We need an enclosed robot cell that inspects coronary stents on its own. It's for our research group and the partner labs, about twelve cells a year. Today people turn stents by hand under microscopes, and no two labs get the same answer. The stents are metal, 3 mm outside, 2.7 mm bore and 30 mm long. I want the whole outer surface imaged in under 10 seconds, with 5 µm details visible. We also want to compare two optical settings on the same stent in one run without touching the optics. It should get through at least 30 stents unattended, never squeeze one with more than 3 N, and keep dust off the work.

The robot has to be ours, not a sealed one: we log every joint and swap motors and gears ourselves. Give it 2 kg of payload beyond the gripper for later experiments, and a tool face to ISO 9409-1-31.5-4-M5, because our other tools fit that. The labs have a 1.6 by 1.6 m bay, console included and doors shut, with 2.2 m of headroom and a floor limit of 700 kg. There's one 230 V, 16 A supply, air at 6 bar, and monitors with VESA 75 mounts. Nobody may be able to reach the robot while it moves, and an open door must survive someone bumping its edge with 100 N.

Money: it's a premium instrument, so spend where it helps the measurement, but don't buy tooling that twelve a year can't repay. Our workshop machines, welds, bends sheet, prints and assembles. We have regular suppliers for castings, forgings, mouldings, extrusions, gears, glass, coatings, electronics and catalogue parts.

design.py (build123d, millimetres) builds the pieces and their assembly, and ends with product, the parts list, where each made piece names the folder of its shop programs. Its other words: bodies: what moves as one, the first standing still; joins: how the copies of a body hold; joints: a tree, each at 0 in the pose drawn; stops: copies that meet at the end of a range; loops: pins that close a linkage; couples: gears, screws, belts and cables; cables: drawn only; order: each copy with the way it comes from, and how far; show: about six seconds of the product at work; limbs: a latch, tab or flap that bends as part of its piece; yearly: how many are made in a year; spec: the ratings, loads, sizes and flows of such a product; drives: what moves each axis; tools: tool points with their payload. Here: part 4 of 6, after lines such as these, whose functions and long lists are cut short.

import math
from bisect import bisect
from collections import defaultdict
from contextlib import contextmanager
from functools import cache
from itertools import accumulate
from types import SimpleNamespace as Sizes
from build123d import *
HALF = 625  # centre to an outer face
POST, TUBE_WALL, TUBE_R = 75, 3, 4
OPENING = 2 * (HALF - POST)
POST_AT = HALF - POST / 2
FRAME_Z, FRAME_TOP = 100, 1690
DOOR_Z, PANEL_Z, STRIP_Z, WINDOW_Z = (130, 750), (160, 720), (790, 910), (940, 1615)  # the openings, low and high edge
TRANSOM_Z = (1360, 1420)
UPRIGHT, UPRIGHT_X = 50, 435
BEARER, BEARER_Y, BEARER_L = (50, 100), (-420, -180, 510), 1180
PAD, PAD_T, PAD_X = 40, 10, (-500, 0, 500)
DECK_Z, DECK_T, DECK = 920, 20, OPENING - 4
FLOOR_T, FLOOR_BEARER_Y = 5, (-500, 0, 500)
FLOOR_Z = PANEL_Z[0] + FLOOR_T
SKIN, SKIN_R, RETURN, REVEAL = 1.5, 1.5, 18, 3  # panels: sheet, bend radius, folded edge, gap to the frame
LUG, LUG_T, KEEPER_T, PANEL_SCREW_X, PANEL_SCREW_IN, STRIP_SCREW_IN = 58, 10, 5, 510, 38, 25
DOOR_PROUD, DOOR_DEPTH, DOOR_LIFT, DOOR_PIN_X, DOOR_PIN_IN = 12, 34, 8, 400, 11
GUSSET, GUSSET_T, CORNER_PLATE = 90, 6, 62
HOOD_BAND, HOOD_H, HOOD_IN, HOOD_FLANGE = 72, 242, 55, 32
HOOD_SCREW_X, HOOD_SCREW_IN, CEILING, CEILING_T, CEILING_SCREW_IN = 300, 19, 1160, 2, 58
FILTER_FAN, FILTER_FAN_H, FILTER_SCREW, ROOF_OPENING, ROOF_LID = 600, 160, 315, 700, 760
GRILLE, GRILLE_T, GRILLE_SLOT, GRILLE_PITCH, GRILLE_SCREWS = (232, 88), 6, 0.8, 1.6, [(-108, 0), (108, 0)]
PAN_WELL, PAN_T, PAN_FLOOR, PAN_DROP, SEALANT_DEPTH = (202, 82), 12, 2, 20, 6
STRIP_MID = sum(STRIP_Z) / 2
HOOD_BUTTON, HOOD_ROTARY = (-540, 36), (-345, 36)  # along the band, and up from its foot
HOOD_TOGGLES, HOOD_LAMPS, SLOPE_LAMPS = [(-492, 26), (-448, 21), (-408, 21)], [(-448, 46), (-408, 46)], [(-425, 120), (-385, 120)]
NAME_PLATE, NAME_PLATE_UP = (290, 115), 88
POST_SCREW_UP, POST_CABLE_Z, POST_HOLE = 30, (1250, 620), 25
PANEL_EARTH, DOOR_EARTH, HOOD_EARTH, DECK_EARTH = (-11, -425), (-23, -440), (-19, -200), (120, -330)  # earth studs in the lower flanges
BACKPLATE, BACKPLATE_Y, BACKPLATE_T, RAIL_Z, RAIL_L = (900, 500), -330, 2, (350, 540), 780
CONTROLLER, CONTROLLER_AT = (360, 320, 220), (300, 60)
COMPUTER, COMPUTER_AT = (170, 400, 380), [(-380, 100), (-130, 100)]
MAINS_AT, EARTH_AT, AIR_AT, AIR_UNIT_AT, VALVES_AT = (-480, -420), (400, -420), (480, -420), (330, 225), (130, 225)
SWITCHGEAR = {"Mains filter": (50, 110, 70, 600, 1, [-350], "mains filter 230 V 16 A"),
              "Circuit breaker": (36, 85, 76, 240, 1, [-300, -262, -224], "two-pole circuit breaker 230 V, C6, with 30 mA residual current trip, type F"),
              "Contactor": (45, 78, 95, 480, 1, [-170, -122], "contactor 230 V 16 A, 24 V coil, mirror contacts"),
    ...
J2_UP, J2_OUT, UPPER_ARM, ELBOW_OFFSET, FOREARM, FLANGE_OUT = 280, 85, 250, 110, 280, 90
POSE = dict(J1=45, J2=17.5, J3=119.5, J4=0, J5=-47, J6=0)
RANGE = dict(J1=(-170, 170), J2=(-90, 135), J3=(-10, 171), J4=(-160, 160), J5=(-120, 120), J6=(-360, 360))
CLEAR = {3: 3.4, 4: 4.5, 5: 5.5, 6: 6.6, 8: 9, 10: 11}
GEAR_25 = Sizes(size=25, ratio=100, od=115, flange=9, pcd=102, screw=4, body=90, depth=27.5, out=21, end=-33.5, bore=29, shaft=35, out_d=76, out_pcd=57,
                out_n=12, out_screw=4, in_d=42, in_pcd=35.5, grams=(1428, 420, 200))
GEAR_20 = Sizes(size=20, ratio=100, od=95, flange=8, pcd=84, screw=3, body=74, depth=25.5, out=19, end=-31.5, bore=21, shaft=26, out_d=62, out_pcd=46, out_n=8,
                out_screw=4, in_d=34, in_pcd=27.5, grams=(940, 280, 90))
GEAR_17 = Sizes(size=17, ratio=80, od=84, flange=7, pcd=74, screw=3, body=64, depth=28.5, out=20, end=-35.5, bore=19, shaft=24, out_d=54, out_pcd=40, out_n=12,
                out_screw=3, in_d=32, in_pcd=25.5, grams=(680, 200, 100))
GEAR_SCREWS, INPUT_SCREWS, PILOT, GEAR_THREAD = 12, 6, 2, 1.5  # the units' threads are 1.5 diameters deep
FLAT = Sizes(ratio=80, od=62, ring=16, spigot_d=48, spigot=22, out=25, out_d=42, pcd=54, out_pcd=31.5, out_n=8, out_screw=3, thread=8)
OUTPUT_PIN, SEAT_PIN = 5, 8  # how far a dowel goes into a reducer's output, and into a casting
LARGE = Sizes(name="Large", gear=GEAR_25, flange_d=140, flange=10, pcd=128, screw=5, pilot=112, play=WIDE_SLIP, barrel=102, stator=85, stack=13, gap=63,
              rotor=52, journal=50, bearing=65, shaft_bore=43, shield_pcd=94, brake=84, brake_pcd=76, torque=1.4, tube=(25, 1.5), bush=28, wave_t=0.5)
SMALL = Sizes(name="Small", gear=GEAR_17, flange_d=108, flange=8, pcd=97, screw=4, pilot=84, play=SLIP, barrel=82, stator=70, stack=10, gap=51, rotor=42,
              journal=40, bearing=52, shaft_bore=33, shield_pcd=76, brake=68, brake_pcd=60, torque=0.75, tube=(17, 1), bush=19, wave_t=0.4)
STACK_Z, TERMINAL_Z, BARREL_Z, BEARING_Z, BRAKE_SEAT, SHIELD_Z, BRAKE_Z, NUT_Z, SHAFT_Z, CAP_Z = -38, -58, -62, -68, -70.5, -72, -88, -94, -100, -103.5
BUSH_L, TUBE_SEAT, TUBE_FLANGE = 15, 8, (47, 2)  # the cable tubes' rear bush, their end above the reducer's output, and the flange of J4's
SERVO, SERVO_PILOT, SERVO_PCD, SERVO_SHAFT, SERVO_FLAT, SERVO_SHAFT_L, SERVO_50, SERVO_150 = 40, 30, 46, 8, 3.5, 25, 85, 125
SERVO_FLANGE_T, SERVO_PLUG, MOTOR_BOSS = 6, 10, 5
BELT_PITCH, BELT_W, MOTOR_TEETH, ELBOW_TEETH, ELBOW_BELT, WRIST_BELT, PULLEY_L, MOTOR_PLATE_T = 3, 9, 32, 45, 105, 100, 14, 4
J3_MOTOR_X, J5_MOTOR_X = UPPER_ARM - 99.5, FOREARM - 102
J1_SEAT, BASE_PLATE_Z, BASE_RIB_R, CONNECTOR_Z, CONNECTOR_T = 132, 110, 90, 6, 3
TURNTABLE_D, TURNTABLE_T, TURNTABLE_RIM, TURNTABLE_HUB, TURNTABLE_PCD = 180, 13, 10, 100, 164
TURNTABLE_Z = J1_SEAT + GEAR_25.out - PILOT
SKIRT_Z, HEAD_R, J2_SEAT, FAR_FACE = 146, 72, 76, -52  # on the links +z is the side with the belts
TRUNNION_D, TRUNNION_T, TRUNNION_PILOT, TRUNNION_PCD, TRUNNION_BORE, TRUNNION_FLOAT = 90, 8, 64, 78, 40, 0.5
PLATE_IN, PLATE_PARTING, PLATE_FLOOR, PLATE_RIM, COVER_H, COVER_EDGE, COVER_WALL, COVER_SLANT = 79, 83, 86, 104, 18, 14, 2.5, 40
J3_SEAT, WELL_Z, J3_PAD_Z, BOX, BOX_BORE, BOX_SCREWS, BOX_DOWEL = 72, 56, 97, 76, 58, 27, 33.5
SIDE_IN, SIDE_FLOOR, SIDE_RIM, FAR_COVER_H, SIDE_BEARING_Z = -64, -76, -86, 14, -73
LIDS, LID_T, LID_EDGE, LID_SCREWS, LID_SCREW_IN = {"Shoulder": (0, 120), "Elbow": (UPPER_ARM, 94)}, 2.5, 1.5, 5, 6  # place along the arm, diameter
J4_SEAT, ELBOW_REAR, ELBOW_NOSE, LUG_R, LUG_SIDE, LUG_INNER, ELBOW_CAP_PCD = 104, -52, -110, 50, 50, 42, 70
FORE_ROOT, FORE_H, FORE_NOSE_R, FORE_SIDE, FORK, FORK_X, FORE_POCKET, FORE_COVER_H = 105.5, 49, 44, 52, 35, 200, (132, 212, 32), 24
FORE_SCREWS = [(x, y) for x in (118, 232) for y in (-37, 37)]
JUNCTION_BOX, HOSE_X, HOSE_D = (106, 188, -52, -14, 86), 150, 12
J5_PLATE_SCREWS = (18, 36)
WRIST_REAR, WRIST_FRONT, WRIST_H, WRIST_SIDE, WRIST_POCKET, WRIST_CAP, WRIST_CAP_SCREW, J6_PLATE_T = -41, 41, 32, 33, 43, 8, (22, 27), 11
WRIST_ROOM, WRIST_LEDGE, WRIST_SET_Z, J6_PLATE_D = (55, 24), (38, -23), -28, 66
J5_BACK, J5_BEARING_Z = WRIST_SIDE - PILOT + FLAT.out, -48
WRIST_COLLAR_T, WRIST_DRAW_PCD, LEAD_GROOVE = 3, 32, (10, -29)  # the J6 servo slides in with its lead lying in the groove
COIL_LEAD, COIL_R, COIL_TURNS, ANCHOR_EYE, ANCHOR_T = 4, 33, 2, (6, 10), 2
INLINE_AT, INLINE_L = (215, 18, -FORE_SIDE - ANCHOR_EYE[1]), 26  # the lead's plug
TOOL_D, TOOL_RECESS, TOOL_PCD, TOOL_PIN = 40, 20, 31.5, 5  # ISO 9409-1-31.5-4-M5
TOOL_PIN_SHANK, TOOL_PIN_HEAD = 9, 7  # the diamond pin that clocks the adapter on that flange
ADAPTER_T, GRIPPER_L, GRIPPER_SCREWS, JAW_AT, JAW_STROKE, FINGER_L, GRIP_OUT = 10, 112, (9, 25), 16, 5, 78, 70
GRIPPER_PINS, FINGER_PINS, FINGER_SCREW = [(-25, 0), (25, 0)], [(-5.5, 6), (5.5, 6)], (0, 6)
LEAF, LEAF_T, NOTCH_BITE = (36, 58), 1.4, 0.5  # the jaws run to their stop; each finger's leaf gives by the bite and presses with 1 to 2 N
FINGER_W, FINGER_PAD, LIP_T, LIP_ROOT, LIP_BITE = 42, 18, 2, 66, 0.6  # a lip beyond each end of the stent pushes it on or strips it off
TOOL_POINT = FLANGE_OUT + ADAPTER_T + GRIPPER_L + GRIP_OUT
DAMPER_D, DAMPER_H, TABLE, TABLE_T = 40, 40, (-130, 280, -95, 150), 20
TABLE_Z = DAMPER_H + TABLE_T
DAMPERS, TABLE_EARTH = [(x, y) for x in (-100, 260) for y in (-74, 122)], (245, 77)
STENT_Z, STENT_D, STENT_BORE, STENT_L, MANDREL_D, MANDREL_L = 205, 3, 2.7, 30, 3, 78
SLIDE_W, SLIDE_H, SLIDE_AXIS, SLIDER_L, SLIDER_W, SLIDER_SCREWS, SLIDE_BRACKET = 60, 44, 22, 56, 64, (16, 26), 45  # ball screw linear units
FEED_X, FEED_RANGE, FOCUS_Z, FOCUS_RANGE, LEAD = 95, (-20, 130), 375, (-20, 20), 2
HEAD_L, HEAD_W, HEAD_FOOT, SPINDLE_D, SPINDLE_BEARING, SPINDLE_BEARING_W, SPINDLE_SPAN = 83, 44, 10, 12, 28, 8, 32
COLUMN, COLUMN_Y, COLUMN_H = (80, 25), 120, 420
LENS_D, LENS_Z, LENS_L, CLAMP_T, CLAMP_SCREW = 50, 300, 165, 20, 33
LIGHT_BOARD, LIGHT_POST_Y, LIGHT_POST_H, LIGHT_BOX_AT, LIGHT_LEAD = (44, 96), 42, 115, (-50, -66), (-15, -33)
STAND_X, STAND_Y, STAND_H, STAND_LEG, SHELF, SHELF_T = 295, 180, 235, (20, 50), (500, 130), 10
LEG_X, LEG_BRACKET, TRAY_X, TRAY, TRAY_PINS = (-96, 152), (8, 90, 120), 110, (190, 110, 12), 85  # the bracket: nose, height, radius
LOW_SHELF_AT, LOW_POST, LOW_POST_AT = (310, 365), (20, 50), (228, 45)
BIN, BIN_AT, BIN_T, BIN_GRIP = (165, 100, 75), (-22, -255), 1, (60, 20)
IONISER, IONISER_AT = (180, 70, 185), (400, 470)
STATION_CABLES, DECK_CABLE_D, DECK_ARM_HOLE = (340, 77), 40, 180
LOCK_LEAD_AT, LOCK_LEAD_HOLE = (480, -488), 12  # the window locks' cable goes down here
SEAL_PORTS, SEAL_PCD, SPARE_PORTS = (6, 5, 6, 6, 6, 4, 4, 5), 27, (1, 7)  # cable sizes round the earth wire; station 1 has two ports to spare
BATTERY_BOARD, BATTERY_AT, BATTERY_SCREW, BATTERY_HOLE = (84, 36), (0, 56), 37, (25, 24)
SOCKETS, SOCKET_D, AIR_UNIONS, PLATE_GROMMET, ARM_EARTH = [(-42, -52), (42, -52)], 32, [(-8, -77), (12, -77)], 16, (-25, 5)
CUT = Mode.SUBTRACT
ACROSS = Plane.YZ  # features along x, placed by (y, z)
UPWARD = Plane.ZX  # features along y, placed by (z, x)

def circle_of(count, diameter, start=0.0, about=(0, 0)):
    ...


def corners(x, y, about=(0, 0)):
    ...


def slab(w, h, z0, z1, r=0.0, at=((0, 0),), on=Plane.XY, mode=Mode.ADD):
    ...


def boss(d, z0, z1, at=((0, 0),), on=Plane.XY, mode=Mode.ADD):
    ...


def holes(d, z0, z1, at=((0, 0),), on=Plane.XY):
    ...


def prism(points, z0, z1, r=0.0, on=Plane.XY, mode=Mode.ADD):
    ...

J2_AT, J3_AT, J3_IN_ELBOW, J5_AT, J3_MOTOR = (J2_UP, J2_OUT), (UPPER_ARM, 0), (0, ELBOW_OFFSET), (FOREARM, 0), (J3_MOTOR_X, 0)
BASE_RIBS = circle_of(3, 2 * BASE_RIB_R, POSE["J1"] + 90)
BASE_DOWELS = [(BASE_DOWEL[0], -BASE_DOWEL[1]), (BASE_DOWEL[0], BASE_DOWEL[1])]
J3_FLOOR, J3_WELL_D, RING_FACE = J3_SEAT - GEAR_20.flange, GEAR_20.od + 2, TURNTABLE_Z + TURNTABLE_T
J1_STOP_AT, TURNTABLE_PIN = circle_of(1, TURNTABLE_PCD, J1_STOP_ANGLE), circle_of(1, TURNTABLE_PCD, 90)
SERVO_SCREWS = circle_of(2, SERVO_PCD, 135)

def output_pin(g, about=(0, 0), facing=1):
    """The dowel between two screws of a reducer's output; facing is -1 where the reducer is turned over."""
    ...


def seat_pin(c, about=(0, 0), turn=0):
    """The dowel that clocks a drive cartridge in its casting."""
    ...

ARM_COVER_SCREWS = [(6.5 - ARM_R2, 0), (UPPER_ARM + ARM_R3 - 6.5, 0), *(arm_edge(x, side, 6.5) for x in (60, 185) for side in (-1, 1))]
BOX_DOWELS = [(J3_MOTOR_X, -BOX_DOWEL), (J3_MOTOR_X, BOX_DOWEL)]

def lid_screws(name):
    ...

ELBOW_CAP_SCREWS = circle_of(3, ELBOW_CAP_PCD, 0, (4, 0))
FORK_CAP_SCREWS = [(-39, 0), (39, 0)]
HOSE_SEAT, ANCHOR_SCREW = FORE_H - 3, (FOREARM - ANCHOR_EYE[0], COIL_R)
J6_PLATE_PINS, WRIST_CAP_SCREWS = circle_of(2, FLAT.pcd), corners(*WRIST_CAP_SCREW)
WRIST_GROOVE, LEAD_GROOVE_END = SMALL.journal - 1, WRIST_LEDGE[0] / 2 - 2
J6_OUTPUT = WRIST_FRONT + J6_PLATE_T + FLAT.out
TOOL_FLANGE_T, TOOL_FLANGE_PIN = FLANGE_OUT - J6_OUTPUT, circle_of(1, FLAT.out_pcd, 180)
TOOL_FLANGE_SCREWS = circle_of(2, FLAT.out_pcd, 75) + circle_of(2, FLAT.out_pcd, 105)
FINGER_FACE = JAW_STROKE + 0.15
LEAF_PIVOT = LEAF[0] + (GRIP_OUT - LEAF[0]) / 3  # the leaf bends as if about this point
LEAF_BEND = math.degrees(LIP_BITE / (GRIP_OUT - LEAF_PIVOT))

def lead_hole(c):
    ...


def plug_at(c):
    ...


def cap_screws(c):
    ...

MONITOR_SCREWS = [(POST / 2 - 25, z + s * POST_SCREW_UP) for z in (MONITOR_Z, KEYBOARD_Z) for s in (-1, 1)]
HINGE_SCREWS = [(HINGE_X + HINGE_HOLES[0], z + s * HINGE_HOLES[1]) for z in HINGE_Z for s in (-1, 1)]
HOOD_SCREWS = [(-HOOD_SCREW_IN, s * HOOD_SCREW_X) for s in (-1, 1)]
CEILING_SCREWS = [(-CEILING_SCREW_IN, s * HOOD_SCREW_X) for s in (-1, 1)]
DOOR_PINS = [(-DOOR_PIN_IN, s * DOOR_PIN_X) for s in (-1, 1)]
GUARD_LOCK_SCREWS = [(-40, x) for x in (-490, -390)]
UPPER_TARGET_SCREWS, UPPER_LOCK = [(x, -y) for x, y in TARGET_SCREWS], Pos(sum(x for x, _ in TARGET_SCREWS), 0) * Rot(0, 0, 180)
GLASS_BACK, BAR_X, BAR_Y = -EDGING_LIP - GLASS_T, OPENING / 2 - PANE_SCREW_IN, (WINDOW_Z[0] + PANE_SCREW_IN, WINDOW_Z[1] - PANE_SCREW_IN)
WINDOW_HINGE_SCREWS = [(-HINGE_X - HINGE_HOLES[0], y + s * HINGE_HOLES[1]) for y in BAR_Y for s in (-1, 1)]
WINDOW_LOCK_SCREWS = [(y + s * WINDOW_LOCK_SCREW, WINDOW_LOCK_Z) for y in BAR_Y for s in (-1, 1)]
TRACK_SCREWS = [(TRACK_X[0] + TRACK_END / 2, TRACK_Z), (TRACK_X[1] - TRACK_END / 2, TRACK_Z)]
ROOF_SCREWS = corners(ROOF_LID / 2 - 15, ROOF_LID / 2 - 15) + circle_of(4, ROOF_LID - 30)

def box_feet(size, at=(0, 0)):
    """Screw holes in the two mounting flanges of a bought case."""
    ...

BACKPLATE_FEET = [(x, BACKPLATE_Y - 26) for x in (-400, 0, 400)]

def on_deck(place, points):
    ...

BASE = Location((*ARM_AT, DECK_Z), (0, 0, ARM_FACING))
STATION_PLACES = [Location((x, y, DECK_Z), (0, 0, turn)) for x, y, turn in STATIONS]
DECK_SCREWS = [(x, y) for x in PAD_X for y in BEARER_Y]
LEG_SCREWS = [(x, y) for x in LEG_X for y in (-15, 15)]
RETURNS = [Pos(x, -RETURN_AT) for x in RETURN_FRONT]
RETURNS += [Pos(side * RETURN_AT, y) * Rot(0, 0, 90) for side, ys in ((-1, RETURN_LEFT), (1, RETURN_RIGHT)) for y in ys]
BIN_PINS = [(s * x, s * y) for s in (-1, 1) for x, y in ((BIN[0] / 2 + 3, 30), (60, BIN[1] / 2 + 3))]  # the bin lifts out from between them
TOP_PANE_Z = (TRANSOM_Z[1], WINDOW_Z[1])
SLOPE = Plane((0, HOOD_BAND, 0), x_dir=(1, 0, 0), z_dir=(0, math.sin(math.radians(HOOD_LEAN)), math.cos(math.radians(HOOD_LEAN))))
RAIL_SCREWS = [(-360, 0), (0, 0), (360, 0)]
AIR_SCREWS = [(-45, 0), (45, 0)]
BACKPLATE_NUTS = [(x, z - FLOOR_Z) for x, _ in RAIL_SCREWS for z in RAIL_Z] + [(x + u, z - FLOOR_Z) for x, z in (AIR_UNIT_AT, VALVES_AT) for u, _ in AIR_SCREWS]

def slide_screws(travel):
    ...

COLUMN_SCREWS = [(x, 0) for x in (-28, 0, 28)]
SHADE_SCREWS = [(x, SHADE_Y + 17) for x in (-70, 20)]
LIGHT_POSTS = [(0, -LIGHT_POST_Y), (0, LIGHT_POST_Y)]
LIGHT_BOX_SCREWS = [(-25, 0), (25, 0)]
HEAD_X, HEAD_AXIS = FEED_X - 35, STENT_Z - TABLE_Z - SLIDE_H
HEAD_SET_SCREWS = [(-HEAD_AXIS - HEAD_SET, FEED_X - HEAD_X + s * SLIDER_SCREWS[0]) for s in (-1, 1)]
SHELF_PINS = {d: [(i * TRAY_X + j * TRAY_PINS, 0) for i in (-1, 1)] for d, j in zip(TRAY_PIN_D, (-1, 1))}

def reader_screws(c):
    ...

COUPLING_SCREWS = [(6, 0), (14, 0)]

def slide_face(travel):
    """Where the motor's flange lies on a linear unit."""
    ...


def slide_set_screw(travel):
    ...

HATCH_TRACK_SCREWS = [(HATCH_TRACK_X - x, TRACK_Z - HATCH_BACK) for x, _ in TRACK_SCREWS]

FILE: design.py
def make_top_hat_rail():
    """EN 60715, 35 x 7.5."""
    with BuildPart() as bar:
        prism([(-17.5, 7.5), (-17.5, 6.5), (-13.5, 6.5), (-13.5, 0), (13.5, 0), (13.5, 6.5), (17.5, 6.5), (17.5, 7.5), (12.5, 7.5), (12.5, 1), (-12.5, 1),
               (-12.5, 7.5)], -RAIL_L / 2, RAIL_L / 2, on=ACROSS)
        holes(CLEAR[4], 0, 1, RAIL_SCREWS)
    return bar.part


def rail_device(name):
    w, h, d = SWITCHGEAR[name][:3]
    with BuildPart() as case:
        slab(w, h, 3, 0.7 * d)
        slab(w, h - 36, 3, d)
        slab(w, 35, 3, 7.5, mode=CUT)
        for s in (-1, 1):  # the catches behind the rail's flanges
            prism([(s * 17.5, 6.5), (s * 16.9, 6.5), (s * 17.5, 3.5)], -w / 2, w / 2, on=ACROSS)
        slab(w - 6, 8, 0.7 * d, 0.7 * d + 8, at=[(0, s * (h / 2 - 8)) for s in (-1, 1)])  # plug-in terminals
    return case.part


def make_air_unit():
    with BuildPart() as unit:
        slab(110, 24, 0, 3)
        slab(70, 40, 3, 48, 4)
        boss(30, -55, 45, [(26, 16)], UPWARD)
        boss(26, 0, 42, [(26, -18)], UPWARD)
        holes(CLEAR[4], 0, 3, AIR_SCREWS)
    return unit.part


def make_valve_block():
    with BuildPart() as unit:
        slab(110, 24, 0, 3)
        slab(72, 70, 3, 24)
        slab(15, 66, 24, 50, at=[(17 * k - 25.5, 0) for k in range(4)])
        holes(CLEAR[4], 0, 3, AIR_SCREWS)
    return unit.part


# ---------------------------------------------------------------- layout, in the order of assembly
# Screws in the arm and the stations go in with thread locker, and "glue" on a round seat is retaining compound
PLACES, BODIES, OPEN_GROUPS = defaultdict(list), defaultdict(list, frame=[]), [[]]
JOINS, JOINTS, LOOPS, COUPLES, DRIVES, STOPS, LIMBS = [], [], [], [], [], [], []
FLIP = Rot(180, 0, 0)
FRONT, BACK, LEFT, RIGHT, UP, DOWN = (0, 0, 1), (0, 0, -1), (-1, 0, 0), (1, 0, 0), (0, 1, 0), (0, -1, 0)  # ways in a piece's own axes


def point(at, *p):
    return [round(v, 3) for v in (at * Pos(*p)).position]


def heading(at, way):
    return [round(v, 6) for v in ((at * Pos(*way)).position - at.position).normalized()]


def copy_of(name, at, body="frame"):
    PLACES[name].append(at)
    BODIES[body].append(f"{name}-{len(PLACES[name])}")
    return BODIES[body][-1]


def step(copies, at, way=FRONT, travel=60, **words):
    OPEN_GROUPS[-1].append({"put": list(copies), **(words or {"from": heading(at, way), "travel": travel})})
    return copies


def put(name, at, body="frame", way=FRONT, travel=60, **joined):
    """One copy, brought in along its own axis; press=, glue=, weld= and so on name what it is joined to."""
    copy, = step([copy_of(name, at, body)], at, way, travel)
    for how, others in joined.items():
        JOINS.extend([copy, other, how] for other in ([others] if isinstance(others, str) else others))
    return copy


def unit(parts, at, way=FRONT, travel=60):
    """The parts of one bought unit, as (name, body) or (name, body, place)."""
    return step([copy_of(name, own[0] if own else at, body) for name, body, *own in parts], at, way, travel)


def screws(name, at, points, z, body="frame", below=False):
    turn = FLIP if below else Pos()
    return step([copy_of(name, at * Pos(x, y, z) * turn, body) for x, y in points], at * turn, FRONT, 4 + float(name.rpartition("x")[2]))


@contextmanager
def built_aside(name, at, way=FRONT, travel=100):
    OPEN_GROUPS.append([])
    yield
    steps = OPEN_GROUPS.pop()
    OPEN_GROUPS[-1].append({"group": name, "steps": steps})
    step(["@" + name], at, way, travel)


def joint(name, on, moves, at, way=FRONT, kind="hinge", **words):
    JOINTS.append({"name": name, "type": kind, "on": on, "moves": moves, "at": point(at, 0, 0, 0), "axis": heading(at, way), **words})


def axis(name, on, moves, at, motor, rated, peak, speed, way=FRONT):
    joint(name, on, moves, at, way, range=[end - POSE[name] for end in RANGE[name]])
    DRIVES.append({"joint": name, "by": motor, "rated": rated, "peak": peak, "speed": speed, "brake": True})


def geared(rotor, name, ratio, parts):
    COUPLES.append({"follows": rotor, "drive": name, "ratio": ratio, "between": parts, "unit": True})


def servo(watts, at, on, rotor, turn=0, plug=False):
    """Goes on from behind, with two M4 through its flange."""
    name = f"Servo {watts} W "
    parts = unit([(name + "stator", on), (name + "rotor", rotor, at * Rot(0, 0, turn)), (name + "brake", on), (name + "encoder", on)]
                 + [(name + "plug", on)] * plug, at, BACK, 45)
    screws("Screw M4x12", at, SERVO_SCREWS, -SERVO_FLANGE_T, on, below=True)
    return parts


def dowels(name, at, points, z, holder, body="frame", way=FRONT):
    """Pressed into holder; z is the height of their lower ends."""
    for x, y in points:
        put(f"Dowel {name}", at * Pos(x, y, z), body, way, 24, press=holder)


def output_dowel(g, at, output, body):
    dowels(f"{g.out_screw}x{2 * OUTPUT_PIN}", at, output_pin(g), g.out - OUTPUT_PIN, output, body)


def output_diamond(g, at, link, body):
    """Pressed into the link on the bench, its relief toward the pilot; it slides into the reducer, whose bearing so takes no press force."""
    place = at * Rot(0, 0, 180 / g.out_n) * Pos(g.out_pcd / 2, 0, g.out + OUTPUT_PIN) * FLIP
    put(f"Diamond pin {g.out_screw}x{2 * OUTPUT_PIN}", place, body, travel=24, press=link)


def pinned_link(name, at, g, output_at, way, travel):
    body = name.lower()
    with built_aside(f"pinned {body}", at, way, travel):
        link = put(name, at, body)
        output_diamond(g, output_at, link, body)
    return link


def motor_pulley(at, body):
    wheel = put("Motor pulley", at, body)
    screws("Set screw M3x8", at * ALONG_Y, [(PULLEY_L / 2, 0)], SERVO_FLAT + 8, body)
    return wheel


def bearing(size, at, outer, inner, way=FRONT):
    return unit([(f"Bearing {size} outer ring", outer), (f"Bearing {size} inner ring", inner)], at, way, 50)


SIDES = [Rot(0, 0, 90 * k) * Plane((0, -HALF, 0), x_dir=(1, 0, 0), z_dir=(0, -1, 0)).location for k in range(4)]  # front, right, rear, left
ALONG_X, ALONG_Y = ACROSS.location, UPWARD.location
FOOT = BASE * Rot(0, 0, POSE["J1"])
SHOULDER = FOOT * Plane((0, 0, 0), x_dir=(0, 0, 1), z_dir=(0, 1, 0)).location
UPPER = SHOULDER * Pos(*J2_AT) * Rot(0, 0, POSE["J2"])
ELBOW = UPPER * Pos(*J3_AT) * Rot(0, 0, POSE["J3"]) * Pos(0, -ELBOW_OFFSET)
WRIST = ELBOW * Pos(*J5_AT) * Rot(0, 0, POSE["J5"])
EYE_TURN = -math.degrees(math.asin(2 * ANCHOR_EYE[0] / WRIST_DRAW_PCD))  # from the trunnion's screw hole to the inner anchor's eye
EYE_R = WRIST_DRAW_PCD / 2 * math.cos(math.radians(EYE_TURN))
ANCHORS = {"wrist": WRIST * Rot(0, 0, EYE_TURN) * Pos(EYE_R, 0, J5_BEARING_Z - WRIST_COLLAR_T) * Rot(0, 0, 90) * FLIP,
           "forearm": ELBOW * Pos(FOREARM, COIL_R, -FORE_SIDE) * Rot(0, 0, 180) * FLIP}
BATTERY_PLACE = BASE * Pos(*BATTERY_AT, CONNECTOR_Z - CONNECTOR_T) * FLIP  # hangs in the deck's hole, so that the cell is changed from below
WINDOWS = [(SIDES[0], WINDOW_Z), (SIDES[1], WINDOW_Z), (SIDES[2], TOP_PANE_Z), (SIDES[3], WINDOW_Z)]
HATCH_LOCKS = [SIDES[2] * Pos(0, WINDOW_Z[0]), SIDES[2] * Pos(0, TRANSOM_Z[0]) * UPPER_LOCK]
TRACK_SEAT = SIDES[0] * Pos(0, WINDOW_Z[1]) * Plane.XZ.location
HATCH_TRACK_SEAT = SIDES[2] * Pos(0, TRANSOM_Z[0]) * Plane.XZ.location
TABLE_LUG = Pos(*TABLE_EARTH, TABLE_Z) * Rot(0, 0, 180)


def window_corners(side, opening):
    """Each corner of a window, turned so that the opening lies toward +x and +y."""
    return [side * Pos(x * OPENING / 2, y) * Rot(0, 0, turn)
            for x, y, turn in ((-1, opening[0], 0), (1, opening[0], 90), (1, opening[1], 180), (-1, opening[1], 270))]


def weld_frame():
    posts = []
    for k, name in enumerate(["Lock post", "Monitor post", "Hinge post", "Post"]):  # each at the right end of its side
        at = Rot(0, 0, 90 * (k - 1)) * Pos(POST_AT, POST_AT)
        posts.append(put(name, at))
        put("Foot plate", at * Pos(0, 0, FRAME_Z), way=BACK, weld=posts[k])
    rails = {}
    for k, side in enumerate(SIDES):
        names = ["Door sill", "Door head"] if k == 0 else ["Bottom rail", "Middle rail"]
        for level, name, z in zip(("bottom", "middle", "sill", "top"), [*names, "Hatch sill" if k == 2 else "Sill", "Top rail" if k else "Window head"],
                                  (FRAME_Z, (DOOR_Z if k == 0 else PANEL_Z)[1], STRIP_Z[1], WINDOW_Z[1])):
            rails[k, level] = put(name, side * Pos(0, z), travel=90, weld=[posts[k - 1], posts[k]])
    transom = put("Transom", SIDES[2] * Pos(0, TRANSOM_Z[0]), travel=90, weld=posts[1:3])
    bearers = [put("Bottom rail", SIDES[0] * Pos(0, FRAME_Z, POST / 2 - HALF - y), way=DOWN, travel=70, weld=[rails[1, "bottom"], rails[3, "bottom"]])
               for y in FLOOR_BEARER_Y]
    put("Floor", Pos(0, 0, PANEL_Z[0]), travel=1550, weld=bearers)  # stitch welds
    for y in BEARER_Y:
        bearer = put("Deck bearer", Pos(0, y, STRIP_Z[0] + BEARER[1] / 2), way=RIGHT, travel=1250, weld=[rails[1, "middle"], rails[3, "middle"]])
        for x in PAD_X:
            put("Deck pad", Pos(x, y, DECK_Z - DECK_T - PAD_T), weld=bearer)
    for s in (-1, 1):
        put("Upright", Pos(s * UPRIGHT_X, UPRIGHT / 2 - OPENING / 2 - UPRIGHT, WINDOW_Z[0]), way=UP, weld=[rails[0, "sill"], rails[0, "top"]])
    for k, side in enumerate(SIDES):
        for name, opening in [("Strip lug", STRIP_Z)] + [("Panel lug", PANEL_Z)] * (k > 0):
            for post, s in ((posts[k - 1], -1), (posts[k], 1)):
                put(name, side * Pos(s * OPENING / 2, sum(opening) / 2, -SKIN - LUG_T) * Rot(0, 0, 90 + 90 * s), weld=post)
        low = transom if k == 2 else rails[k, "sill"]
        for corner, post, bar in zip(window_corners(*WINDOWS[k]) * (k > 0), (posts[k - 1], posts[k], posts[k], posts[k - 1]),
                                     (low, low, rails[k, "top"], rails[k, "top"])):
            put("Gusset", corner * Pos(0, 0, GLASS_BACK - GUSSET_T), weld=[post, bar])
    put("Door keeper", SIDES[0] * Pos(0, DOOR_Z[1], DOOR_PROUD - DOOR_DEPTH - KEEPER_T), weld=rails[0, "middle"])
    for _, x in DOOR_PINS:
        put("Door hook", SIDES[0] * Pos(x + KEEPER_T / 2, DOOR_Z[1]) * Rot(0, -90, 0), way=DOWN, weld=rails[0, "middle"])
    seats = [(6, posts[1], Pos(POST_AT, HALF) * ALONG_Y, [(z, x) for x, z in MONITOR_SCREWS]), (5, posts[2], SIDES[2], HINGE_SCREWS),
             (6, rails[0, "bottom"], SIDES[0] * Pos(0, DOOR_Z[0]) * ALONG_Y, DOOR_PINS),
             (5, rails[2, "sill"], HATCH_LOCKS[0] * ALONG_Y, GUARD_LOCK_SCREWS), (5, transom, HATCH_LOCKS[1] * ALONG_Y, GUARD_LOCK_SCREWS),
             (5, transom, HATCH_TRACK_SEAT, HATCH_TRACK_SCREWS),
             (5, posts[3], SIDES[0], WINDOW_HINGE_SCREWS), (5, rails[0, "top"], TRACK_SEAT, TRACK_SCREWS),
             (5, posts[0], SIDES[0] * Pos(OPENING / 2, 0) * ALONG_X * FLIP, [(y, -z) for y, z in WINDOW_LOCK_SCREWS])]
    for size, member, face, points in seats + [(5, rails[k, "top"], side * Pos(0, FRAME_TOP) * ALONG_Y, CEILING_SCREWS) for k, side in enumerate(SIDES)]:
        for at in points:
            put(f"Rivet nut M{size}", face * Pos(*at), travel=20, crimp=member)
    for post, at in ((posts[3], Pos(POST / 2 - POST_AT, -POST_AT, POST_CABLE_Z[1]) * ALONG_X),
                     (posts[1], Pos(POST_AT - POST / 2, POST_AT, POST_CABLE_Z[1]) * ALONG_X * FLIP), (posts[1], Pos(POST_AT, HALF, POST_CABLE_Z[0]) * ALONG_Y)):
        put("Post grommet", at, travel=20, snap=post)
    for x, y in corners(POST_AT, POST_AT):
        with built_aside(f"foot {len(PLACES['Foot stud']) + 1}", Pos(), BACK, 60):
            unit([("Levelling foot", "frame"), ("Foot stud", "frame")], Pos(x, y, 0))
            put("Foot nut", Pos(x, y, FRAME_Z - 8))


def by_way_of(*moves):
    """The last step takes these straight moves, counted from its place outward."""
    OPEN_GROUPS[-1][-1] = {"put": OPEN_GROUPS[-1][-1]["put"], "path": [list(move) for move in moves]}


def panel_device(name, at, sheet=SKIN, back=None, front=None):
    """Goes in from the front, and is held from behind by a nut or by its own contact block."""
    back = back or name + " contacts"
    unit([(name, "frame")] + [(front, "frame")] * bool(front), at, travel=40)
    put(back, at * Pos(0, 0, -sheet) * (FLIP if "nut" in back else Pos()), way=FRONT if "nut" in back else BACK, travel=20)


def earth_lug(at):
    put("Earth lug", at, travel=20)
    put("Lock washer", at * Pos(0, 0, 1), travel=20)


def stud_place(face, edge, at):
    """On the lower flange of a panel, whose underside lies at the height edge of that face."""
    return face * Pos(at[1], edge, at[0]) * Rot(-90, 0, 0)


def earth_stud(sheet, at, thickness=SKIN):
    put("Earth stud", at, way=BACK, press=sheet)
    earth_lug(at * Pos(0, 0, thickness))
    put("Earth nut", at * Pos(0, 0, thickness + 2.2), travel=20)
    return sheet


DOOR_FACE, STRIP_FACE = SIDES[0] * Pos(0, 0, DOOR_PROUD), SIDES[0] * Pos(0, STRIP_MID)
STRIP_STUDS, PANEL_STUDS = ([stud_place(side, low + REVEAL, PANEL_EARTH) for side in SIDES] for low in (STRIP_Z[0], PANEL_Z[0]))
DOOR_STUD, HOOD_STUD = stud_place(DOOR_FACE, DOOR_Z[0], DOOR_EARTH), stud_place(SIDES[0], FRAME_TOP, HOOD_EARTH)
DECK_LUG, ARM_STUD = Pos(*DECK_EARTH, DECK_Z - DECK_T) * FLIP, BASE * Pos(*ARM_EARTH, CONNECTOR_Z) * FLIP
BACKPLATE_AT = Pos(0, BACKPLATE_Y + HALF, FLOOR_Z) * SIDES[0]


def fit_cabinet():
    floor = Pos(0, 0, FLOOR_Z)
    panel_device("Mains gland", floor * Pos(*MAINS_AT, -FLOOR_T) * FLIP, FLOOR_T, "Panel nut M22")
    panel_device("Air inlet", floor * Pos(*AIR_AT, -FLOOR_T) * FLIP, FLOOR_T, "Panel nut M12")
    for name, size, at in [("Arm controller", CONTROLLER, CONTROLLER_AT)] + [("Computer", COMPUTER, at) for at in COMPUTER_AT]:
        put(name, floor * Pos(*at), way=UP, travel=720)
        screws("Screw M5x8", floor, box_feet(size, at), 2)
    with built_aside("backplate", BACKPLATE_AT, travel=360):
        sheet = put("Backplate", BACKPLATE_AT)
        for x, y in BACKPLATE_NUTS:
            put("Backplate nut", BACKPLATE_AT * Pos(x, y, -BACKPLATE_T) * FLIP, travel=10, press=sheet)
        for k, z in enumerate(RAIL_Z):
            at = BACKPLATE_AT * Pos(0, z - FLOOR_Z)
            bar = put("Top hat rail", at)
            screws("Button screw M4x6", at, RAIL_SCREWS, 1)
            for name, (*_, level, xs, _) in SWITCHGEAR.items():
                for x in xs * (level == k):
                    put(name, at * Pos(x, 0), snap=bar)
        for name, (x, z) in (("Air unit", AIR_UNIT_AT), ("Valve block", VALVES_AT)):
            at = BACKPLATE_AT * Pos(x, z - FLOOR_Z)
            put(name, at)
            screws("Button screw M4x8", at, AIR_SCREWS, 3)
    screws("Screw M5x8", floor, BACKPLATE_FEET, BACKPLATE_T)
    earth_lug(floor * Pos(*EARTH_AT))
    screws("Screw M5x8", floor, [EARTH_AT], 2.2)


def seal_port(k):
    return circle_of(len(SEAL_PORTS), SEAL_PCD, 0, STATION_CABLES)[k]


def fit_deck():
    top = Pos(0, 0, DECK_Z)
    with built_aside("deck", top, travel=850):
        deck = put("Deck", top * Pos(0, 0, -DECK_T))
        for at in RETURNS:
            put("Return screen", top * at)
            screws("Button screw M5x16", top * at, GRILLE_SCREWS, GRILLE_T)
            step([copy_of("Pan post", top * at * Pos(x, y, -DECK_T) * FLIP) for x, y in GRILLE_SCREWS], top, BACK, 20)
            pan = top * at * Pos(0, 0, -DECK_T - PAN_DROP - PAN_T)
            put("Drip pan", pan, way=BACK)
            screws("Button screw M5x20", pan, GRILLE_SCREWS, 0, below=True)
        seal, _ = [put("Cable seal", at * Pos(*STATION_CABLES), travel=30, snap=deck) for at in STATION_PLACES]
        put("Lock lead grommet", top * Pos(*LOCK_LEAD_AT), travel=30, snap=deck)
        for k in SPARE_PORTS:
            put("Blanking plug", STATION_PLACES[0] * Pos(*seal_port(k), 2), travel=20, press=seal)
    screws("Screw M8x30", top, DECK_SCREWS, 0)
    bead, = step([copy_of("Deck sealant", top)], top, in_place="poured")
    JOINS.append([bead, deck, "glue"])
    earth_lug(DECK_LUG)
    screws("Screw M5x12", DECK_LUG, [(0, 0)], 2.2)
    for x, y in on_deck(BASE, BASE_DOWELS):
        put("Dowel 6x24", top * Pos(x, y, -14), press=deck)
    stand, low = top * Pos(STAND_X, STAND_Y), top * Pos(*LOW_SHELF_AT)
    for x in LEG_X:
        put("Stand leg", stand * Pos(x, 0))
    screws("Screw M5x30", stand, LEG_SCREWS, -DECK_T, below=True)
    for x, y in corners(*LOW_POST_AT):
        put("Stand post", low * Pos(x, y))
    screws("Screw M5x30", low, corners(*LOW_POST_AT), -DECK_T, below=True)
    for name, at, points in (("Lower shelf", low * Pos(0, 0, LOW_POST[1]), corners(*LOW_POST_AT)), ("Upper shelf", stand * Pos(0, 0, STAND_H), LEG_SCREWS)):
        plate = put(name, at)
        screws("Sunk screw M5x20", at, points, SHELF_T)
        for d, pins in SHELF_PINS.items():
            dowels(f"{d}x16", at, pins, 1, plate)
        for s in (-1, 1):
            put("Tray", at * Pos(s * TRAY_X, 0, SHELF_T), rests=plate)
    dowels("5x16", top * Pos(*BIN_AT), BIN_PINS, -SEAT_PIN, deck)
    put("Reject bin", top * Pos(*BIN_AT), rests=deck)
    put("Ioniser", top * Pos(*IONISER_AT))
    screws("Screw M5x12", top, box_feet(IONISER, IONISER_AT), 2)


def cartridge(c, name, at, output_at, link, on, moves):
    """Builds a drive cartridge on the bench and screws it into its link, with the harness already plugged on; gives its stator and rotor."""
    g, size, rotor = c.gear, c.name, f"{name} rotor"
    dowels(f"{c.screw}x{2 * SEAT_PIN}", at, seat_pin(c), -c.flange - SEAT_PIN, link, on)
    with built_aside(f"{name} cartridge", at, travel=130):
        housing = put(f"{size} motor housing", at, on)
        winding = put(f"{size} motor stator", at, on, BACK, glue=housing)
        _, output, wave = unit([(f"Reducer {g.size} housing", on), (f"Reducer {g.size} output", moves, output_at), (f"Reducer {g.size} input", rotor)], at)
        screws(f"Screw M{g.screw}x{4 * g.screw}", at, circle_of(GEAR_SCREWS, g.pcd), g.flange, on)
        shaft = put(f"{size} rotor shaft", at, rotor, BACK)
        screws("Screw M3x8", at, circle_of(INPUT_SCREWS, g.in_pcd), g.end - 4, rotor, below=True)
        magnets = put(f"{size} motor rotor", at, rotor, BACK, 70, glue=shaft)
        with built_aside(f"{name} end shield", at, BACK, 60):
            shield = put(f"{size} end shield", at, on)
            put("Lead bush", at * Pos(*lead_hole(c), BRAKE_SEAT), on, travel=20, glue=shield)
        screws("Screw M3x16", at, circle_of(4, c.shield_pcd, 45), SHIELD_Z, on, below=True)
        bearing(c.journal, at * Pos(0, 0, BEARING_Z), on, rotor, BACK)
        put(f"{size} wave washer", at, on, BACK)
        unit([(f"{size} brake", on), (f"{size} brake disc", rotor), (f"{size} brake hub", rotor)], at, BACK)
        screws("Screw M3x25", at, circle_of(3, c.brake_pcd), BRAKE_Z, on, below=True)
        put(f"{size} encoder ring", at, rotor, BACK)
        put(f"{size} ring nut", at, rotor, BACK)
        put(f"{size} encoder reader", at, on, BACK)
        screws("Screw M3x12", at, reader_screws(c), BRAKE_Z - 7, on, below=True)
        with built_aside(f"{name} encoder cap", at, BACK, 60):
            cap = put(f"{size} encoder cap", at, on)
            if name != "J2":  # no cable goes through J2's cartridge
                put(f"{size} tube bush", at, on, travel=30, glue=cap)
        screws("Screw M3x10", at, cap_screws(c), BRAKE_Z - 4, on, below=True)
        put("Motor socket", at * Pos(*plug_at(c)), on, BACK, 30, snap=cap)
    screws(f"Screw M{c.screw}x12", at, circle_of(6, c.pcd, 15), -c.screw - 0.3, on)
    joint(rotor, on, rotor, at)
    geared(rotor, name, -g.ratio, [wave, output])
    return [winding, magnets]


def belt_drive(name, watts, plate, plate_screws, at, on, driven):
    """A servo on its slotted plate, and the belt to the reducer's pulley; gives its stator and rotor."""
    rotor = f"{name} motor"
    with built_aside(f"{name} motor unit", at, travel=140):
        put(plate, at, on)
        case, shaft, *_ = servo(watts, at * Pos(0, 0, -MOTOR_BOSS), on, rotor, plug=True)
        wheel = motor_pulley(at * Pos(0, 0, 5), rotor)
    screws("Screw M4x12", at, corners(*plate_screws), MOTOR_PLATE_T, on)
    loop, = step([copy_of(plate.split()[0] + " belt", at * Pos(0, 0, 5), on)], at, in_place="wound")
    joint(rotor, on, rotor, at)
    COUPLES.append({"follows": rotor, "drive": f"{name} input", "between": [wheel, driven], "belt": loop})
    return [case, shaft]


def far_trunnion(at, body):
    stub = put("Trunnion", at * FLIP, body)
    screws("Screw M5x12", at * FLIP, circle_of(4, TRUNNION_PCD, 45), TRUNNION_T - 4, body)
    return stub

def build_arm():
    base = put("Base", BASE)
    motor = cartridge(LARGE, "J1", BASE * Pos(0, 0, J1_SEAT), FOOT * Pos(0, 0, J1_SEAT), base, "frame", "shoulder")
    axis("J1", "frame", "shoulder", FOOT, motor, 67, 157, 144)
    with built_aside("turntable", FOOT):
        table = put("Turntable", FOOT * Pos(0, 0, TURNTABLE_Z), "shoulder")
        pin = put("Stop pin", FOOT * Pos(*J1_STOP_AT[0], RING_FACE - TURNTABLE_RIM) * FLIP, "shoulder")
        dowels(f"5x{2 * SEAT_PIN}", FOOT, TURNTABLE_PIN, RING_FACE - SEAT_PIN, table, "shoulder")
        output_diamond(GEAR_25, FOOT * Pos(0, 0, J1_SEAT), table, "shoulder")
    STOPS.extend({"joint": "J1", "at": end - POSE["J1"], "between": [pin, base]} for end in RANGE["J1"])
    screws("Screw M4x16", FOOT, circle_of(GEAR_25.out_n, GEAR_25.out_pcd), RING_FACE, "shoulder")
    put("Large cable tube", FOOT * Pos(0, 0, J1_SEAT), "shoulder", travel=150, glue=table)
    link = put("Shoulder", SHOULDER, "shoulder", RIGHT)
    screws("Screw M6x20", SHOULDER * ALONG_X, circle_of(6, TURNTABLE_PCD), RING_FACE - TURNTABLE_RIM, "shoulder", below=True)
    plate = BASE * Pos(0, 0, CONNECTOR_Z - CONNECTOR_T)
    with built_aside("connector plate", plate, BACK):
        sheet = put("Connector plate", plate)
        put("Plate grommet", plate * Pos(*BATTERY_HOLE, CONNECTOR_T), snap=sheet)
        earth_stud(sheet, ARM_STUD, CONNECTOR_T)
        for x, y in AIR_UNIONS:
            panel_device("Air union", plate * Pos(x, y) * FLIP, CONNECTOR_T, "Panel nut M12")
        for x, y in SOCKETS:
            panel_device("Harness socket", plate * Pos(x, y) * FLIP, CONNECTOR_T, "Panel nut M32")
        board, ends = BATTERY_PLACE, [(-BATTERY_SCREW, 0), (BATTERY_SCREW, 0)]
        for x, y in ends:
            put("Board standoff", board * Pos(x, y))
        put("Battery board", board * Pos(0, 0, 8))
        screws("Screw M3x6", board, ends, 9.6)
    screws("Button screw M4x10", plate, BASE_RIBS, 0, below=True)

    motor = cartridge(LARGE, "J2", SHOULDER * Pos(*J2_AT, J2_SEAT), UPPER * Pos(0, 0, J2_SEAT), link, "shoulder", "upper arm")
    axis("J2", "shoulder", "upper arm", UPPER, motor, 67, 157, 144)
    stubs = [far_trunnion(SHOULDER * Pos(*J2_AT, FAR_FACE), "shoulder")]
    link = pinned_link("Upper arm", UPPER, GEAR_25, UPPER * Pos(0, 0, J2_SEAT), FRONT, 180)
    screws("Screw M4x12", UPPER, circle_of(GEAR_25.out_n, GEAR_25.out_pcd), PLATE_RIM, "upper arm")

    g, seat, turned = GEAR_20, UPPER * Pos(*J3_AT, J3_SEAT) * FLIP, ELBOW * Pos(*J3_IN_ELBOW, J3_SEAT) * FLIP
    _, output, wave = unit([("Reducer 20 housing", "upper arm", seat * Rot(0, 0, 15)),
                            ("Reducer 20 output", "elbow", turned), ("Reducer 20 input", "J3 input")], seat, BACK)
    screws("Screw M3x16", UPPER, circle_of(GEAR_SCREWS, g.pcd, 15, J3_AT), J3_SEAT, "upper arm")
    wheel = put("Elbow pulley", UPPER * Pos(*J3_AT, J3_PAD_Z + 5), "J3 input")
    screws("Screw M3x8", UPPER, circle_of(INPUT_SCREWS, g.in_pcd, 0, J3_AT), J3_SEAT - g.end + 4, "J3 input")
    joint("J3 input", "upper arm", "J3 input", UPPER * Pos(*J3_AT))
    geared("J3 input", "J3", -g.ratio, [wave, output])
    motor = belt_drive("J3", 150, "Elbow motor plate", (BOX_SCREWS, BOX_SCREWS), UPPER * Pos(*J3_MOTOR, J3_PAD_Z), "upper arm", wheel)
    axis("J3", "upper arm", "elbow", UPPER * Pos(*J3_AT), motor, 40, 82, 250)
    elbow = pinned_link("Elbow", ELBOW, g, turned, BACK, 130)
    screws("Screw M4x16", ELBOW, circle_of(g.out_n, g.out_pcd, 0, J3_IN_ELBOW), LUG_INNER, "elbow", below=True)
    stubs.append(far_trunnion(ELBOW * Pos(*J3_IN_ELBOW, FAR_FACE), "elbow"))
    outers = []
    for stub, at, body in zip(stubs, ((0, 0), J3_AT), ("shoulder", "elbow")):
        outer, inner = bearing(LARGE.journal, UPPER * Pos(*at, SIDE_BEARING_Z), "upper arm", body, BACK)
        JOINS.append([inner, stub, "glue"])
        outers.append(outer)
    dowels("5x16", UPPER, BOX_DOWELS, SIDE_IN - SEAT_PIN, link, "upper arm", BACK)
    put("Side plate", UPPER, "upper arm", BACK, glue=outers)
    screws("Screw M6x25", UPPER, corners(BOX_SCREWS, BOX_SCREWS, J3_MOTOR), SIDE_FLOOR, "upper arm", below=True)

    g, roll = GEAR_17, ELBOW * ALONG_X
    motor = cartridge(SMALL, "J4", roll * Pos(0, 0, J4_SEAT) * Rot(0, 0, 180), roll * Pos(0, 0, J4_SEAT), elbow, "elbow", "forearm")
    axis("J4", "elbow", "forearm", roll * Pos(0, 0, J4_SEAT), motor, 22, 43, 260)
    link = pinned_link("Forearm", ELBOW, g, roll * Pos(0, 0, J4_SEAT), RIGHT, 60)
    put("Small cable tube", roll * Pos(0, 0, J4_SEAT), "forearm", travel=340)
    screws("Screw M3x14", roll, circle_of(g.out_n, g.out_pcd), FORE_POCKET[0] + TUBE_FLANGE[1], "forearm")
    put("Fork cap", ELBOW, "forearm", RIGHT, 130)
    screws("Button screw M3x8", roll, FORK_CAP_SCREWS, FORK_X + 2, "forearm")
    put("Hose gland", ELBOW * ALONG_Y * Pos(-14, HOSE_X, HOSE_SEAT), "forearm")

    tool = WRIST * ALONG_X
    with built_aside("wrist", ELBOW, RIGHT, 110):
        housing = put("Wrist housing", WRIST, "wrist")
        put("Wrist cap", tool * Pos(0, 0, WRIST_REAR) * FLIP, "wrist")
        screws("Screw M3x10", tool, WRIST_CAP_SCREWS, WRIST_REAR - 4, "wrist", below=True)
        dowels(f"3x{2 * OUTPUT_PIN}", tool, J6_PLATE_PINS, WRIST_FRONT - OUTPUT_PIN, housing, "wrist")
    seat, turned = ELBOW * Pos(*J5_AT, J5_BACK) * FLIP, WRIST * Pos(0, 0, J5_BACK) * FLIP
    with built_aside("J5 reducer", seat, BACK, 60):
        _, output, wave = unit([("Bend reducer housing", "forearm"), ("Bend reducer output", "wrist", turned), ("Bend reducer input", "J5 input")], seat)
        output_dowel(FLAT, turned, output, "wrist")
    screws("Screw M3x20", ELBOW, circle_of(8, FLAT.pcd, 22.5, J5_AT), J5_BACK, "forearm")
    screws("Screw M3x12", WRIST, circle_of(8, FLAT.out_pcd), WRIST_SIDE - PILOT - 6, "wrist", below=True)
    outer, inner = bearing(SMALL.journal, ELBOW * Pos(*J5_AT, J5_BEARING_Z), "forearm", "wrist", BACK)
    JOINS.append([outer, link, "press"])
    wheel = motor_pulley(ELBOW * Pos(*J5_AT, FORE_SIDE + 5), "J5 input")
    joint("J5 input", "forearm", "J5 input", WRIST)
    geared("J5 input", "J5", -FLAT.ratio, [wave, output])
    motor = belt_drive("J5", 50, "Wrist motor plate", J5_PLATE_SCREWS, ELBOW * Pos(J5_MOTOR_X, 0, FORE_SIDE), "forearm", wheel)
    axis("J5", "forearm", "wrist", WRIST, motor, 9, 26, 300)

    face = tool * Pos(0, 0, WRIST_FRONT)
    with built_aside("J6 motor unit", face):
        put("Flange motor plate", face, "wrist")
        case, shaft, *_ = servo(50, face, "wrist", "J6 rotor")
    put("Wrist trunnion", WRIST * Pos(0, 0, J5_BEARING_Z) * FLIP, "wrist", glue=inner)  # over the J6 servo's lead and its plug
    for s in (-1, 1):
        screws("Set screw M4x12", WRIST * ALONG_Y, [(WRIST_SET_Z, 0)], s * (WRIST_GROOVE / 2 + 12), "wrist", below=s < 0)
    for body, at in ANCHORS.items():
        put("Lead anchor", at, body, travel=30)
        screws("Button screw M4x8", at, [(ANCHOR_EYE[0], 0)], ANCHOR_T, body)
    _, output, wave = unit([("Flange reducer housing", "wrist"), ("Flange reducer output", "flange"), ("Flange reducer input", "J6 rotor")],
                           face * Pos(0, 0, J6_PLATE_T))
    JOINS.append([wave, shaft, "glue"])
    screws("Screw M3x35", face, circle_of(8, FLAT.pcd, 22.5), J6_PLATE_T + FLAT.ring, "wrist")
    joint("J6 rotor", "wrist", "J6 rotor", face)
    geared("J6 rotor", "J6", -FLAT.ratio, [wave, output])
    axis("J6", "wrist", "flange", tool * Pos(0, 0, FLANGE_OUT), [case, shaft], 9, 26, 420)
    with built_aside("pinned tool flange", tool, travel=60):
        flange = put("Tool flange", tool * Pos(0, 0, J6_OUTPUT), "flange")
        dowels(f"{TOOL_PIN}x{2 * OUTPUT_PIN}", tool, TOOL_FLANGE_PIN, J6_OUTPUT - OUTPUT_PIN, flange, "flange", BACK)
    screws("Screw M3x12", tool, TOOL_FLANGE_SCREWS, FLANGE_OUT - 6, "flange")

    with built_aside("adapter", tool):
        adapter = put("Gripper adapter", tool * Pos(0, 0, FLANGE_OUT), "flange")
        put("Diamond pin 5x16", tool * Pos(TOOL_PCD / 2, 0, FLANGE_OUT + TOOL_PIN_SHANK) * FLIP, "flange", travel=24, press=adapter)
        dowels(f"4x{2 * OUTPUT_PIN}", tool, GRIPPER_PINS[:1], FLANGE_OUT + ADAPTER_T - OUTPUT_PIN, adapter, "flange")
        put("Diamond pin 4x10", tool * Pos(*GRIPPER_PINS[1], FLANGE_OUT + ADAPTER_T - OUTPUT_PIN), "flange", travel=24, press=adapter)
    screws("Screw M5x12", tool, circle_of(4, TOOL_PCD, 45), FLANGE_OUT + ADAPTER_T - 5.5, "flange")
    jaws = [WRIST * Pos(TOOL_POINT - GRIP_OUT, 0) * turn for turn in (Pos(), FLIP)]
    case, *pistons = unit([("Gripper", "flange"), *(("Gripper jaw", f"finger {k}", at) for k, at in enumerate(jaws, 1))],
                          tool * Pos(0, 0, FLANGE_OUT + ADAPTER_T))
    screws("Screw M4x16", tool, corners(*GRIPPER_SCREWS), FLANGE_OUT + ADAPTER_T + 6, "flange")
    for k, (at, jaw) in enumerate(zip(jaws, pistons), 1):
        with built_aside(f"pinned finger {k}", at, UP, 30):
            finger = put("Finger", at, f"finger {k}", UP)
            dowels(f"3x{2 * OUTPUT_PIN}", at * ALONG_Y, FINGER_PINS, JAW_AT + 4 - OUTPUT_PIN, finger, f"finger {k}")
        screws("Screw M3x16", at * ALONG_Y, [FINGER_SCREW], JAW_AT + 11, f"finger {k}")
        LIMBS.append({"name": f"leaf {k}", "of": finger, "box": [[LEAF_PIVOT, 0, -FINGER_W / 2 - 1], [FINGER_L + 1, 12, FINGER_W / 2 + 1]],
                      "at": point(at, LEAF_PIVOT, FINGER_FACE + LEAF_T / 2, 0), "axis": heading(at, FRONT), "range": [0, LEAF_BEND]})
        joint(f"grip {k}", "flange", f"finger {k}", at, DOWN, "slide", range=[0, JAW_STROKE])
        STOPS.extend({"joint": f"grip {k}", "at": end, "between": [jaw, case]} for end in (0, JAW_STROKE))
        DRIVES.append({"joint": f"grip {k}", "by": [case, jaw], "rated": 30, "peak": 30, "speed": 50})

    put("Inline plug", ELBOW * Pos(*INLINE_AT), "forearm", BACK)
    for name, at, body, points, z, size in (("Arm cover", UPPER, "upper arm", ARM_COVER_SCREWS, PLATE_RIM + 4, "M4x12"),
                                            ("Far arm cover", UPPER, "upper arm", ARM_COVER_SCREWS, SIDE_RIM - 4, "M4x12"),
                                            ("Forearm cover", ELBOW, "forearm", FORE_SCREWS, FORE_SIDE + 4, "M3x10"),
                                            ("Far forearm cover", ELBOW, "forearm", FORE_SCREWS, -FORE_SIDE - 4, "M3x10")):
        put(name, at * Rot(0, 0, -COVER_SLANT * (at is UPPER)), body, FRONT if z > 0 else BACK)
        screws("Screw " + size, at, points, z, body, below=z < 0)
    for name, (x, _) in LIDS.items():
        put(name + " lid", UPPER * Pos(x, 0, PLATE_RIM + COVER_H), "upper arm")
        screws("Lid screw 2.9x9.5", UPPER, lid_screws(name), PLATE_RIM + COVER_H + LID_T, "upper arm")
    put("Elbow cap", ELBOW, "elbow", LEFT)
    screws("Screw M3x10", roll, ELBOW_CAP_SCREWS, ELBOW_REAR - 4, "elbow", below=True)


def linear_unit(name, n, at, travel):
    """A ball screw unit and its servo; +x is the way it travels."""
    body, rotor, face = f"{name.lower()} {n}", f"{name.lower()} screw {n}", at * Pos(slide_face(travel), 0, SLIDE_AXIS) * ALONG_X
    rail, nut, screw = unit([(f"{name} rail", "frame"), (f"{name} slider", body), (f"{name} screw", rotor)], at)
    screws("Screw M5x16", at, slide_screws(travel), 6)
    case, shaft, *_ = servo(50, face, "frame", rotor)
    screws("Set screw M3x5", at, slide_set_screw(travel), SLIDE_AXIS + SERVO_FLAT + 5, rotor)
    joint(body, "frame", body, at, RIGHT, "slide", range=list(travel))
    joint(rotor, "frame", rotor, face)
    geared(rotor, body, 360 / LEAD, [screw, nut])
    STOPS.extend({"joint": body, "at": end, "between": [nut, rail]} for end in travel)
    DRIVES.append({"joint": body, "by": [case, shaft], "rated": 400, "peak": 1200, "speed": 100, "brake": True})
    return body


def spindle_place(at):
    return at * Pos(HEAD_X, 0, STENT_Z) * ALONG_X


def focus_place(at):
    return at * Plane((0, COLUMN_Y, FOCUS_Z), x_dir=(0, 0, -1), z_dir=(0, -1, 0)).location


def build_station(n, at):
    table, head, lens = at * Pos(0, 0, TABLE_Z), spindle_place(at), at * Pos(0, 0, LENS_Z)
    for x, y in DAMPERS:
        put("Damper", at * Pos(x, y))
    with built_aside(f"station {n}", at, travel=200):
        put("Station table", at * Pos(0, 0, DAMPER_H))
        earth_lug(at * TABLE_LUG)
        screws("Screw M5x12", table, [TABLE_EARTH], 2.2)
        column = table * Pos(0, COLUMN_Y + COLUMN[1] / 2)
        put("Column", column)
        screws("Screw M6x35", column, COLUMN_SCREWS, -TABLE_T, below=True)
        feed = linear_unit("Feed", n, table * Pos(FEED_X, 0), FEED_RANGE)
        put("Light controller", table * Pos(*LIGHT_BOX_AT))
        screws("Screw M4x25", table * Pos(*LIGHT_BOX_AT), LIGHT_BOX_SCREWS, -TABLE_T, below=True)
        light, turning = table * Pos(0, 0, LIGHT_POST_H), f"spindle {n}"
        for x, y in LIGHT_POSTS:
            put("Light post", table * Pos(x, y))
        put("Light board", light)
        for x, y in LIGHT_POSTS:
            put("Light spacer", light * Pos(x, y, 1.6))
        put("Diffuser", light * Pos(0, 0, 7.6))
        screws("Screw M4x20", light, LIGHT_POSTS, 10.6)
        with built_aside(f"spindle head {n}", at):
            housing = put("Spindle head", head, feed)
            rings = [bearing(SPINDLE_D, head * Pos(0, 0, SPINDLE_SPAN - SPINDLE_BEARING_W), feed, turning, BACK)]
            put("Bearing spacer", head * Pos(0, 0, SPINDLE_BEARING_W), feed, BACK)
            put("Inner spacer", head * Pos(0, 0, SPINDLE_BEARING_W), turning, BACK)
            rings.append(bearing(SPINDLE_D, head, feed, turning, BACK))
            JOINS.extend([outer, housing, "glue"] for outer, _ in rings)
            put("Spindle", head, turning, BACK, 70)
            put("Spindle nut", head * Pos(0, 0, SPINDLE_SPAN), turning)
            coupling = head * Pos(0, 0, HEAD_L - SERVO_SHAFT_L - 10)
            put("Coupling", coupling, turning)
            face = head * Pos(0, 0, HEAD_L) * Rot(0, 0, 90) * FLIP
            case, rotor, *_ = servo(50, face, feed, turning, -90)
            screws("Set screw M3x5", coupling * ALONG_Y, COUPLING_SCREWS, SERVO_FLAT + 5, turning)
            collet = put("Collet", head, turning, BACK)
            mandrel, _ = unit([("Mandrel", turning), ("Mandrel spring", turning)], head, BACK)
            JOINS.append([mandrel, collet, "clamp"])
            put("Stent", head * Pos(0, 0, -HEAD_X), turning, BACK, rests=mandrel)  # the fingers' outer lips push it here, and the spring turns it
        screws("Screw M4x16", table * Pos(FEED_X, 0), corners(*SLIDER_SCREWS), SLIDE_H + HEAD_FOOT, feed)
        for s in (-1, 1):
            screws("Set screw M4x20", head * ALONG_X, HEAD_SET_SCREWS, s * (SLIDER_W / 2 + 20), feed, below=s < 0)
        joint(f"spin {n}", feed, turning, head)
        DRIVES.append({"joint": f"spin {n}", "by": [case, rotor], "rated": 0.16, "peak": 0.48, "speed": 360, "brake": True})
        put("Light shade", table, travel=210)
        screws("Button screw M4x8", table, SHADE_SCREWS, SKIN)
        focus = linear_unit("Focus", n, focus_place(at), FOCUS_RANGE)
        clamp = put("Lens clamp", at * Pos(0, 0, FOCUS_Z), focus, DOWN)
        screws("Screw M4x16", focus_place(at), corners(*SLIDER_SCREWS), SLIDE_H + 10, focus)
        barrel = put("Lens", lens, focus, DOWN, clamp=clamp)
        put("Lens cap", at * Pos(0, 0, FOCUS_Z), focus, DOWN, clamp=barrel)
        screws("Screw M5x30", at * Pos(0, 0, FOCUS_Z) * ALONG_Y, [(0, s * CLAMP_SCREW) for s in (-1, 1)], -20, focus, below=True)
        put("Camera", lens * Pos(0, 0, LENS_L), focus)
        put("Ring light", lens, focus, BACK, 24, clamp=barrel)
    screws("Screw M8x30", table, DAMPERS, 0)


def fit_hood():
    top = Pos(0, 0, FRAME_TOP)
    with built_aside("ceiling", top):
        sheet = put("Ceiling", top)
        for x, y in corners(FILTER_SCREW, FILTER_SCREW):
            put("Ceiling nut", top * Pos(x, y) * FLIP, travel=10, press=sheet)
    screws("Button screw M5x16", top, corners(HOOD_SCREW_X, HALF - CEILING_SCREW_IN) + corners(HALF - CEILING_SCREW_IN, HOOD_SCREW_X), CEILING_T)
    put("Filter fan", top * Pos(0, 0, CEILING_T))
    screws("Screw M5x8", top, corners(FILTER_SCREW, FILTER_SCREW), CEILING_T + 3)
    faces = [side * Pos(0, FRAME_TOP) for side in SIDES]
    with built_aside("hood", top, travel=180):
        walls = []
        for k, face in enumerate(faces):
            walls.append(put("Hood side" if k else "Hood front", face, weld=walls[-1:] + walls[:1] * (k == 3)))
        roof = put("Roof", top * Pos(0, 0, HOOD_H - SKIN), weld=walls)
        for x, y in ROOF_SCREWS:
            put("Ceiling nut", top * Pos(x, y, HOOD_H - SKIN) * FLIP, travel=10, press=roof)
        for face, wall in zip(faces, walls):
            for u, v in HOOD_SCREWS:
                put("Hood nut", face * ALONG_Y * Pos(u, v, SKIN), travel=10, press=wall)
        earth_stud(walls[0], HOOD_STUD)
        panel_device("Hood button", faces[0] * Pos(*HOOD_BUTTON), front="Hood button cap")
        by_way_of((0, 50, 0), (0, 0, -100))
        panel_device("Rotary switch", faces[0] * Pos(*HOOD_ROTARY))
        by_way_of((0, 50, 0), (0, 0, -100))
        for name, points in (("Toggle switch", HOOD_TOGGLES), ("Amber lamp", HOOD_LAMPS)):
            for at in points:
                panel_device(name, faces[0] * Pos(*at), back="Panel nut M12")
        for at in SLOPE_LAMPS:
            panel_device("Hood lamp", faces[0] * SLOPE.location * Pos(*at), back="Panel nut M22")
        put("Name plate", faces[0] * SLOPE.location * Pos(0, NAME_PLATE_UP), glue=walls[0])
    for side in SIDES:
        screws("Screw M6x10", side * ALONG_Y, HOOD_SCREWS, FRAME_TOP - TUBE_WALL, below=True)
        by_way_of((0, 0, -100))
    put("Roof lid", top * Pos(0, 0, HOOD_H))
    screws("Button screw M5x8", top, ROOF_SCREWS, HOOD_H + SKIN)
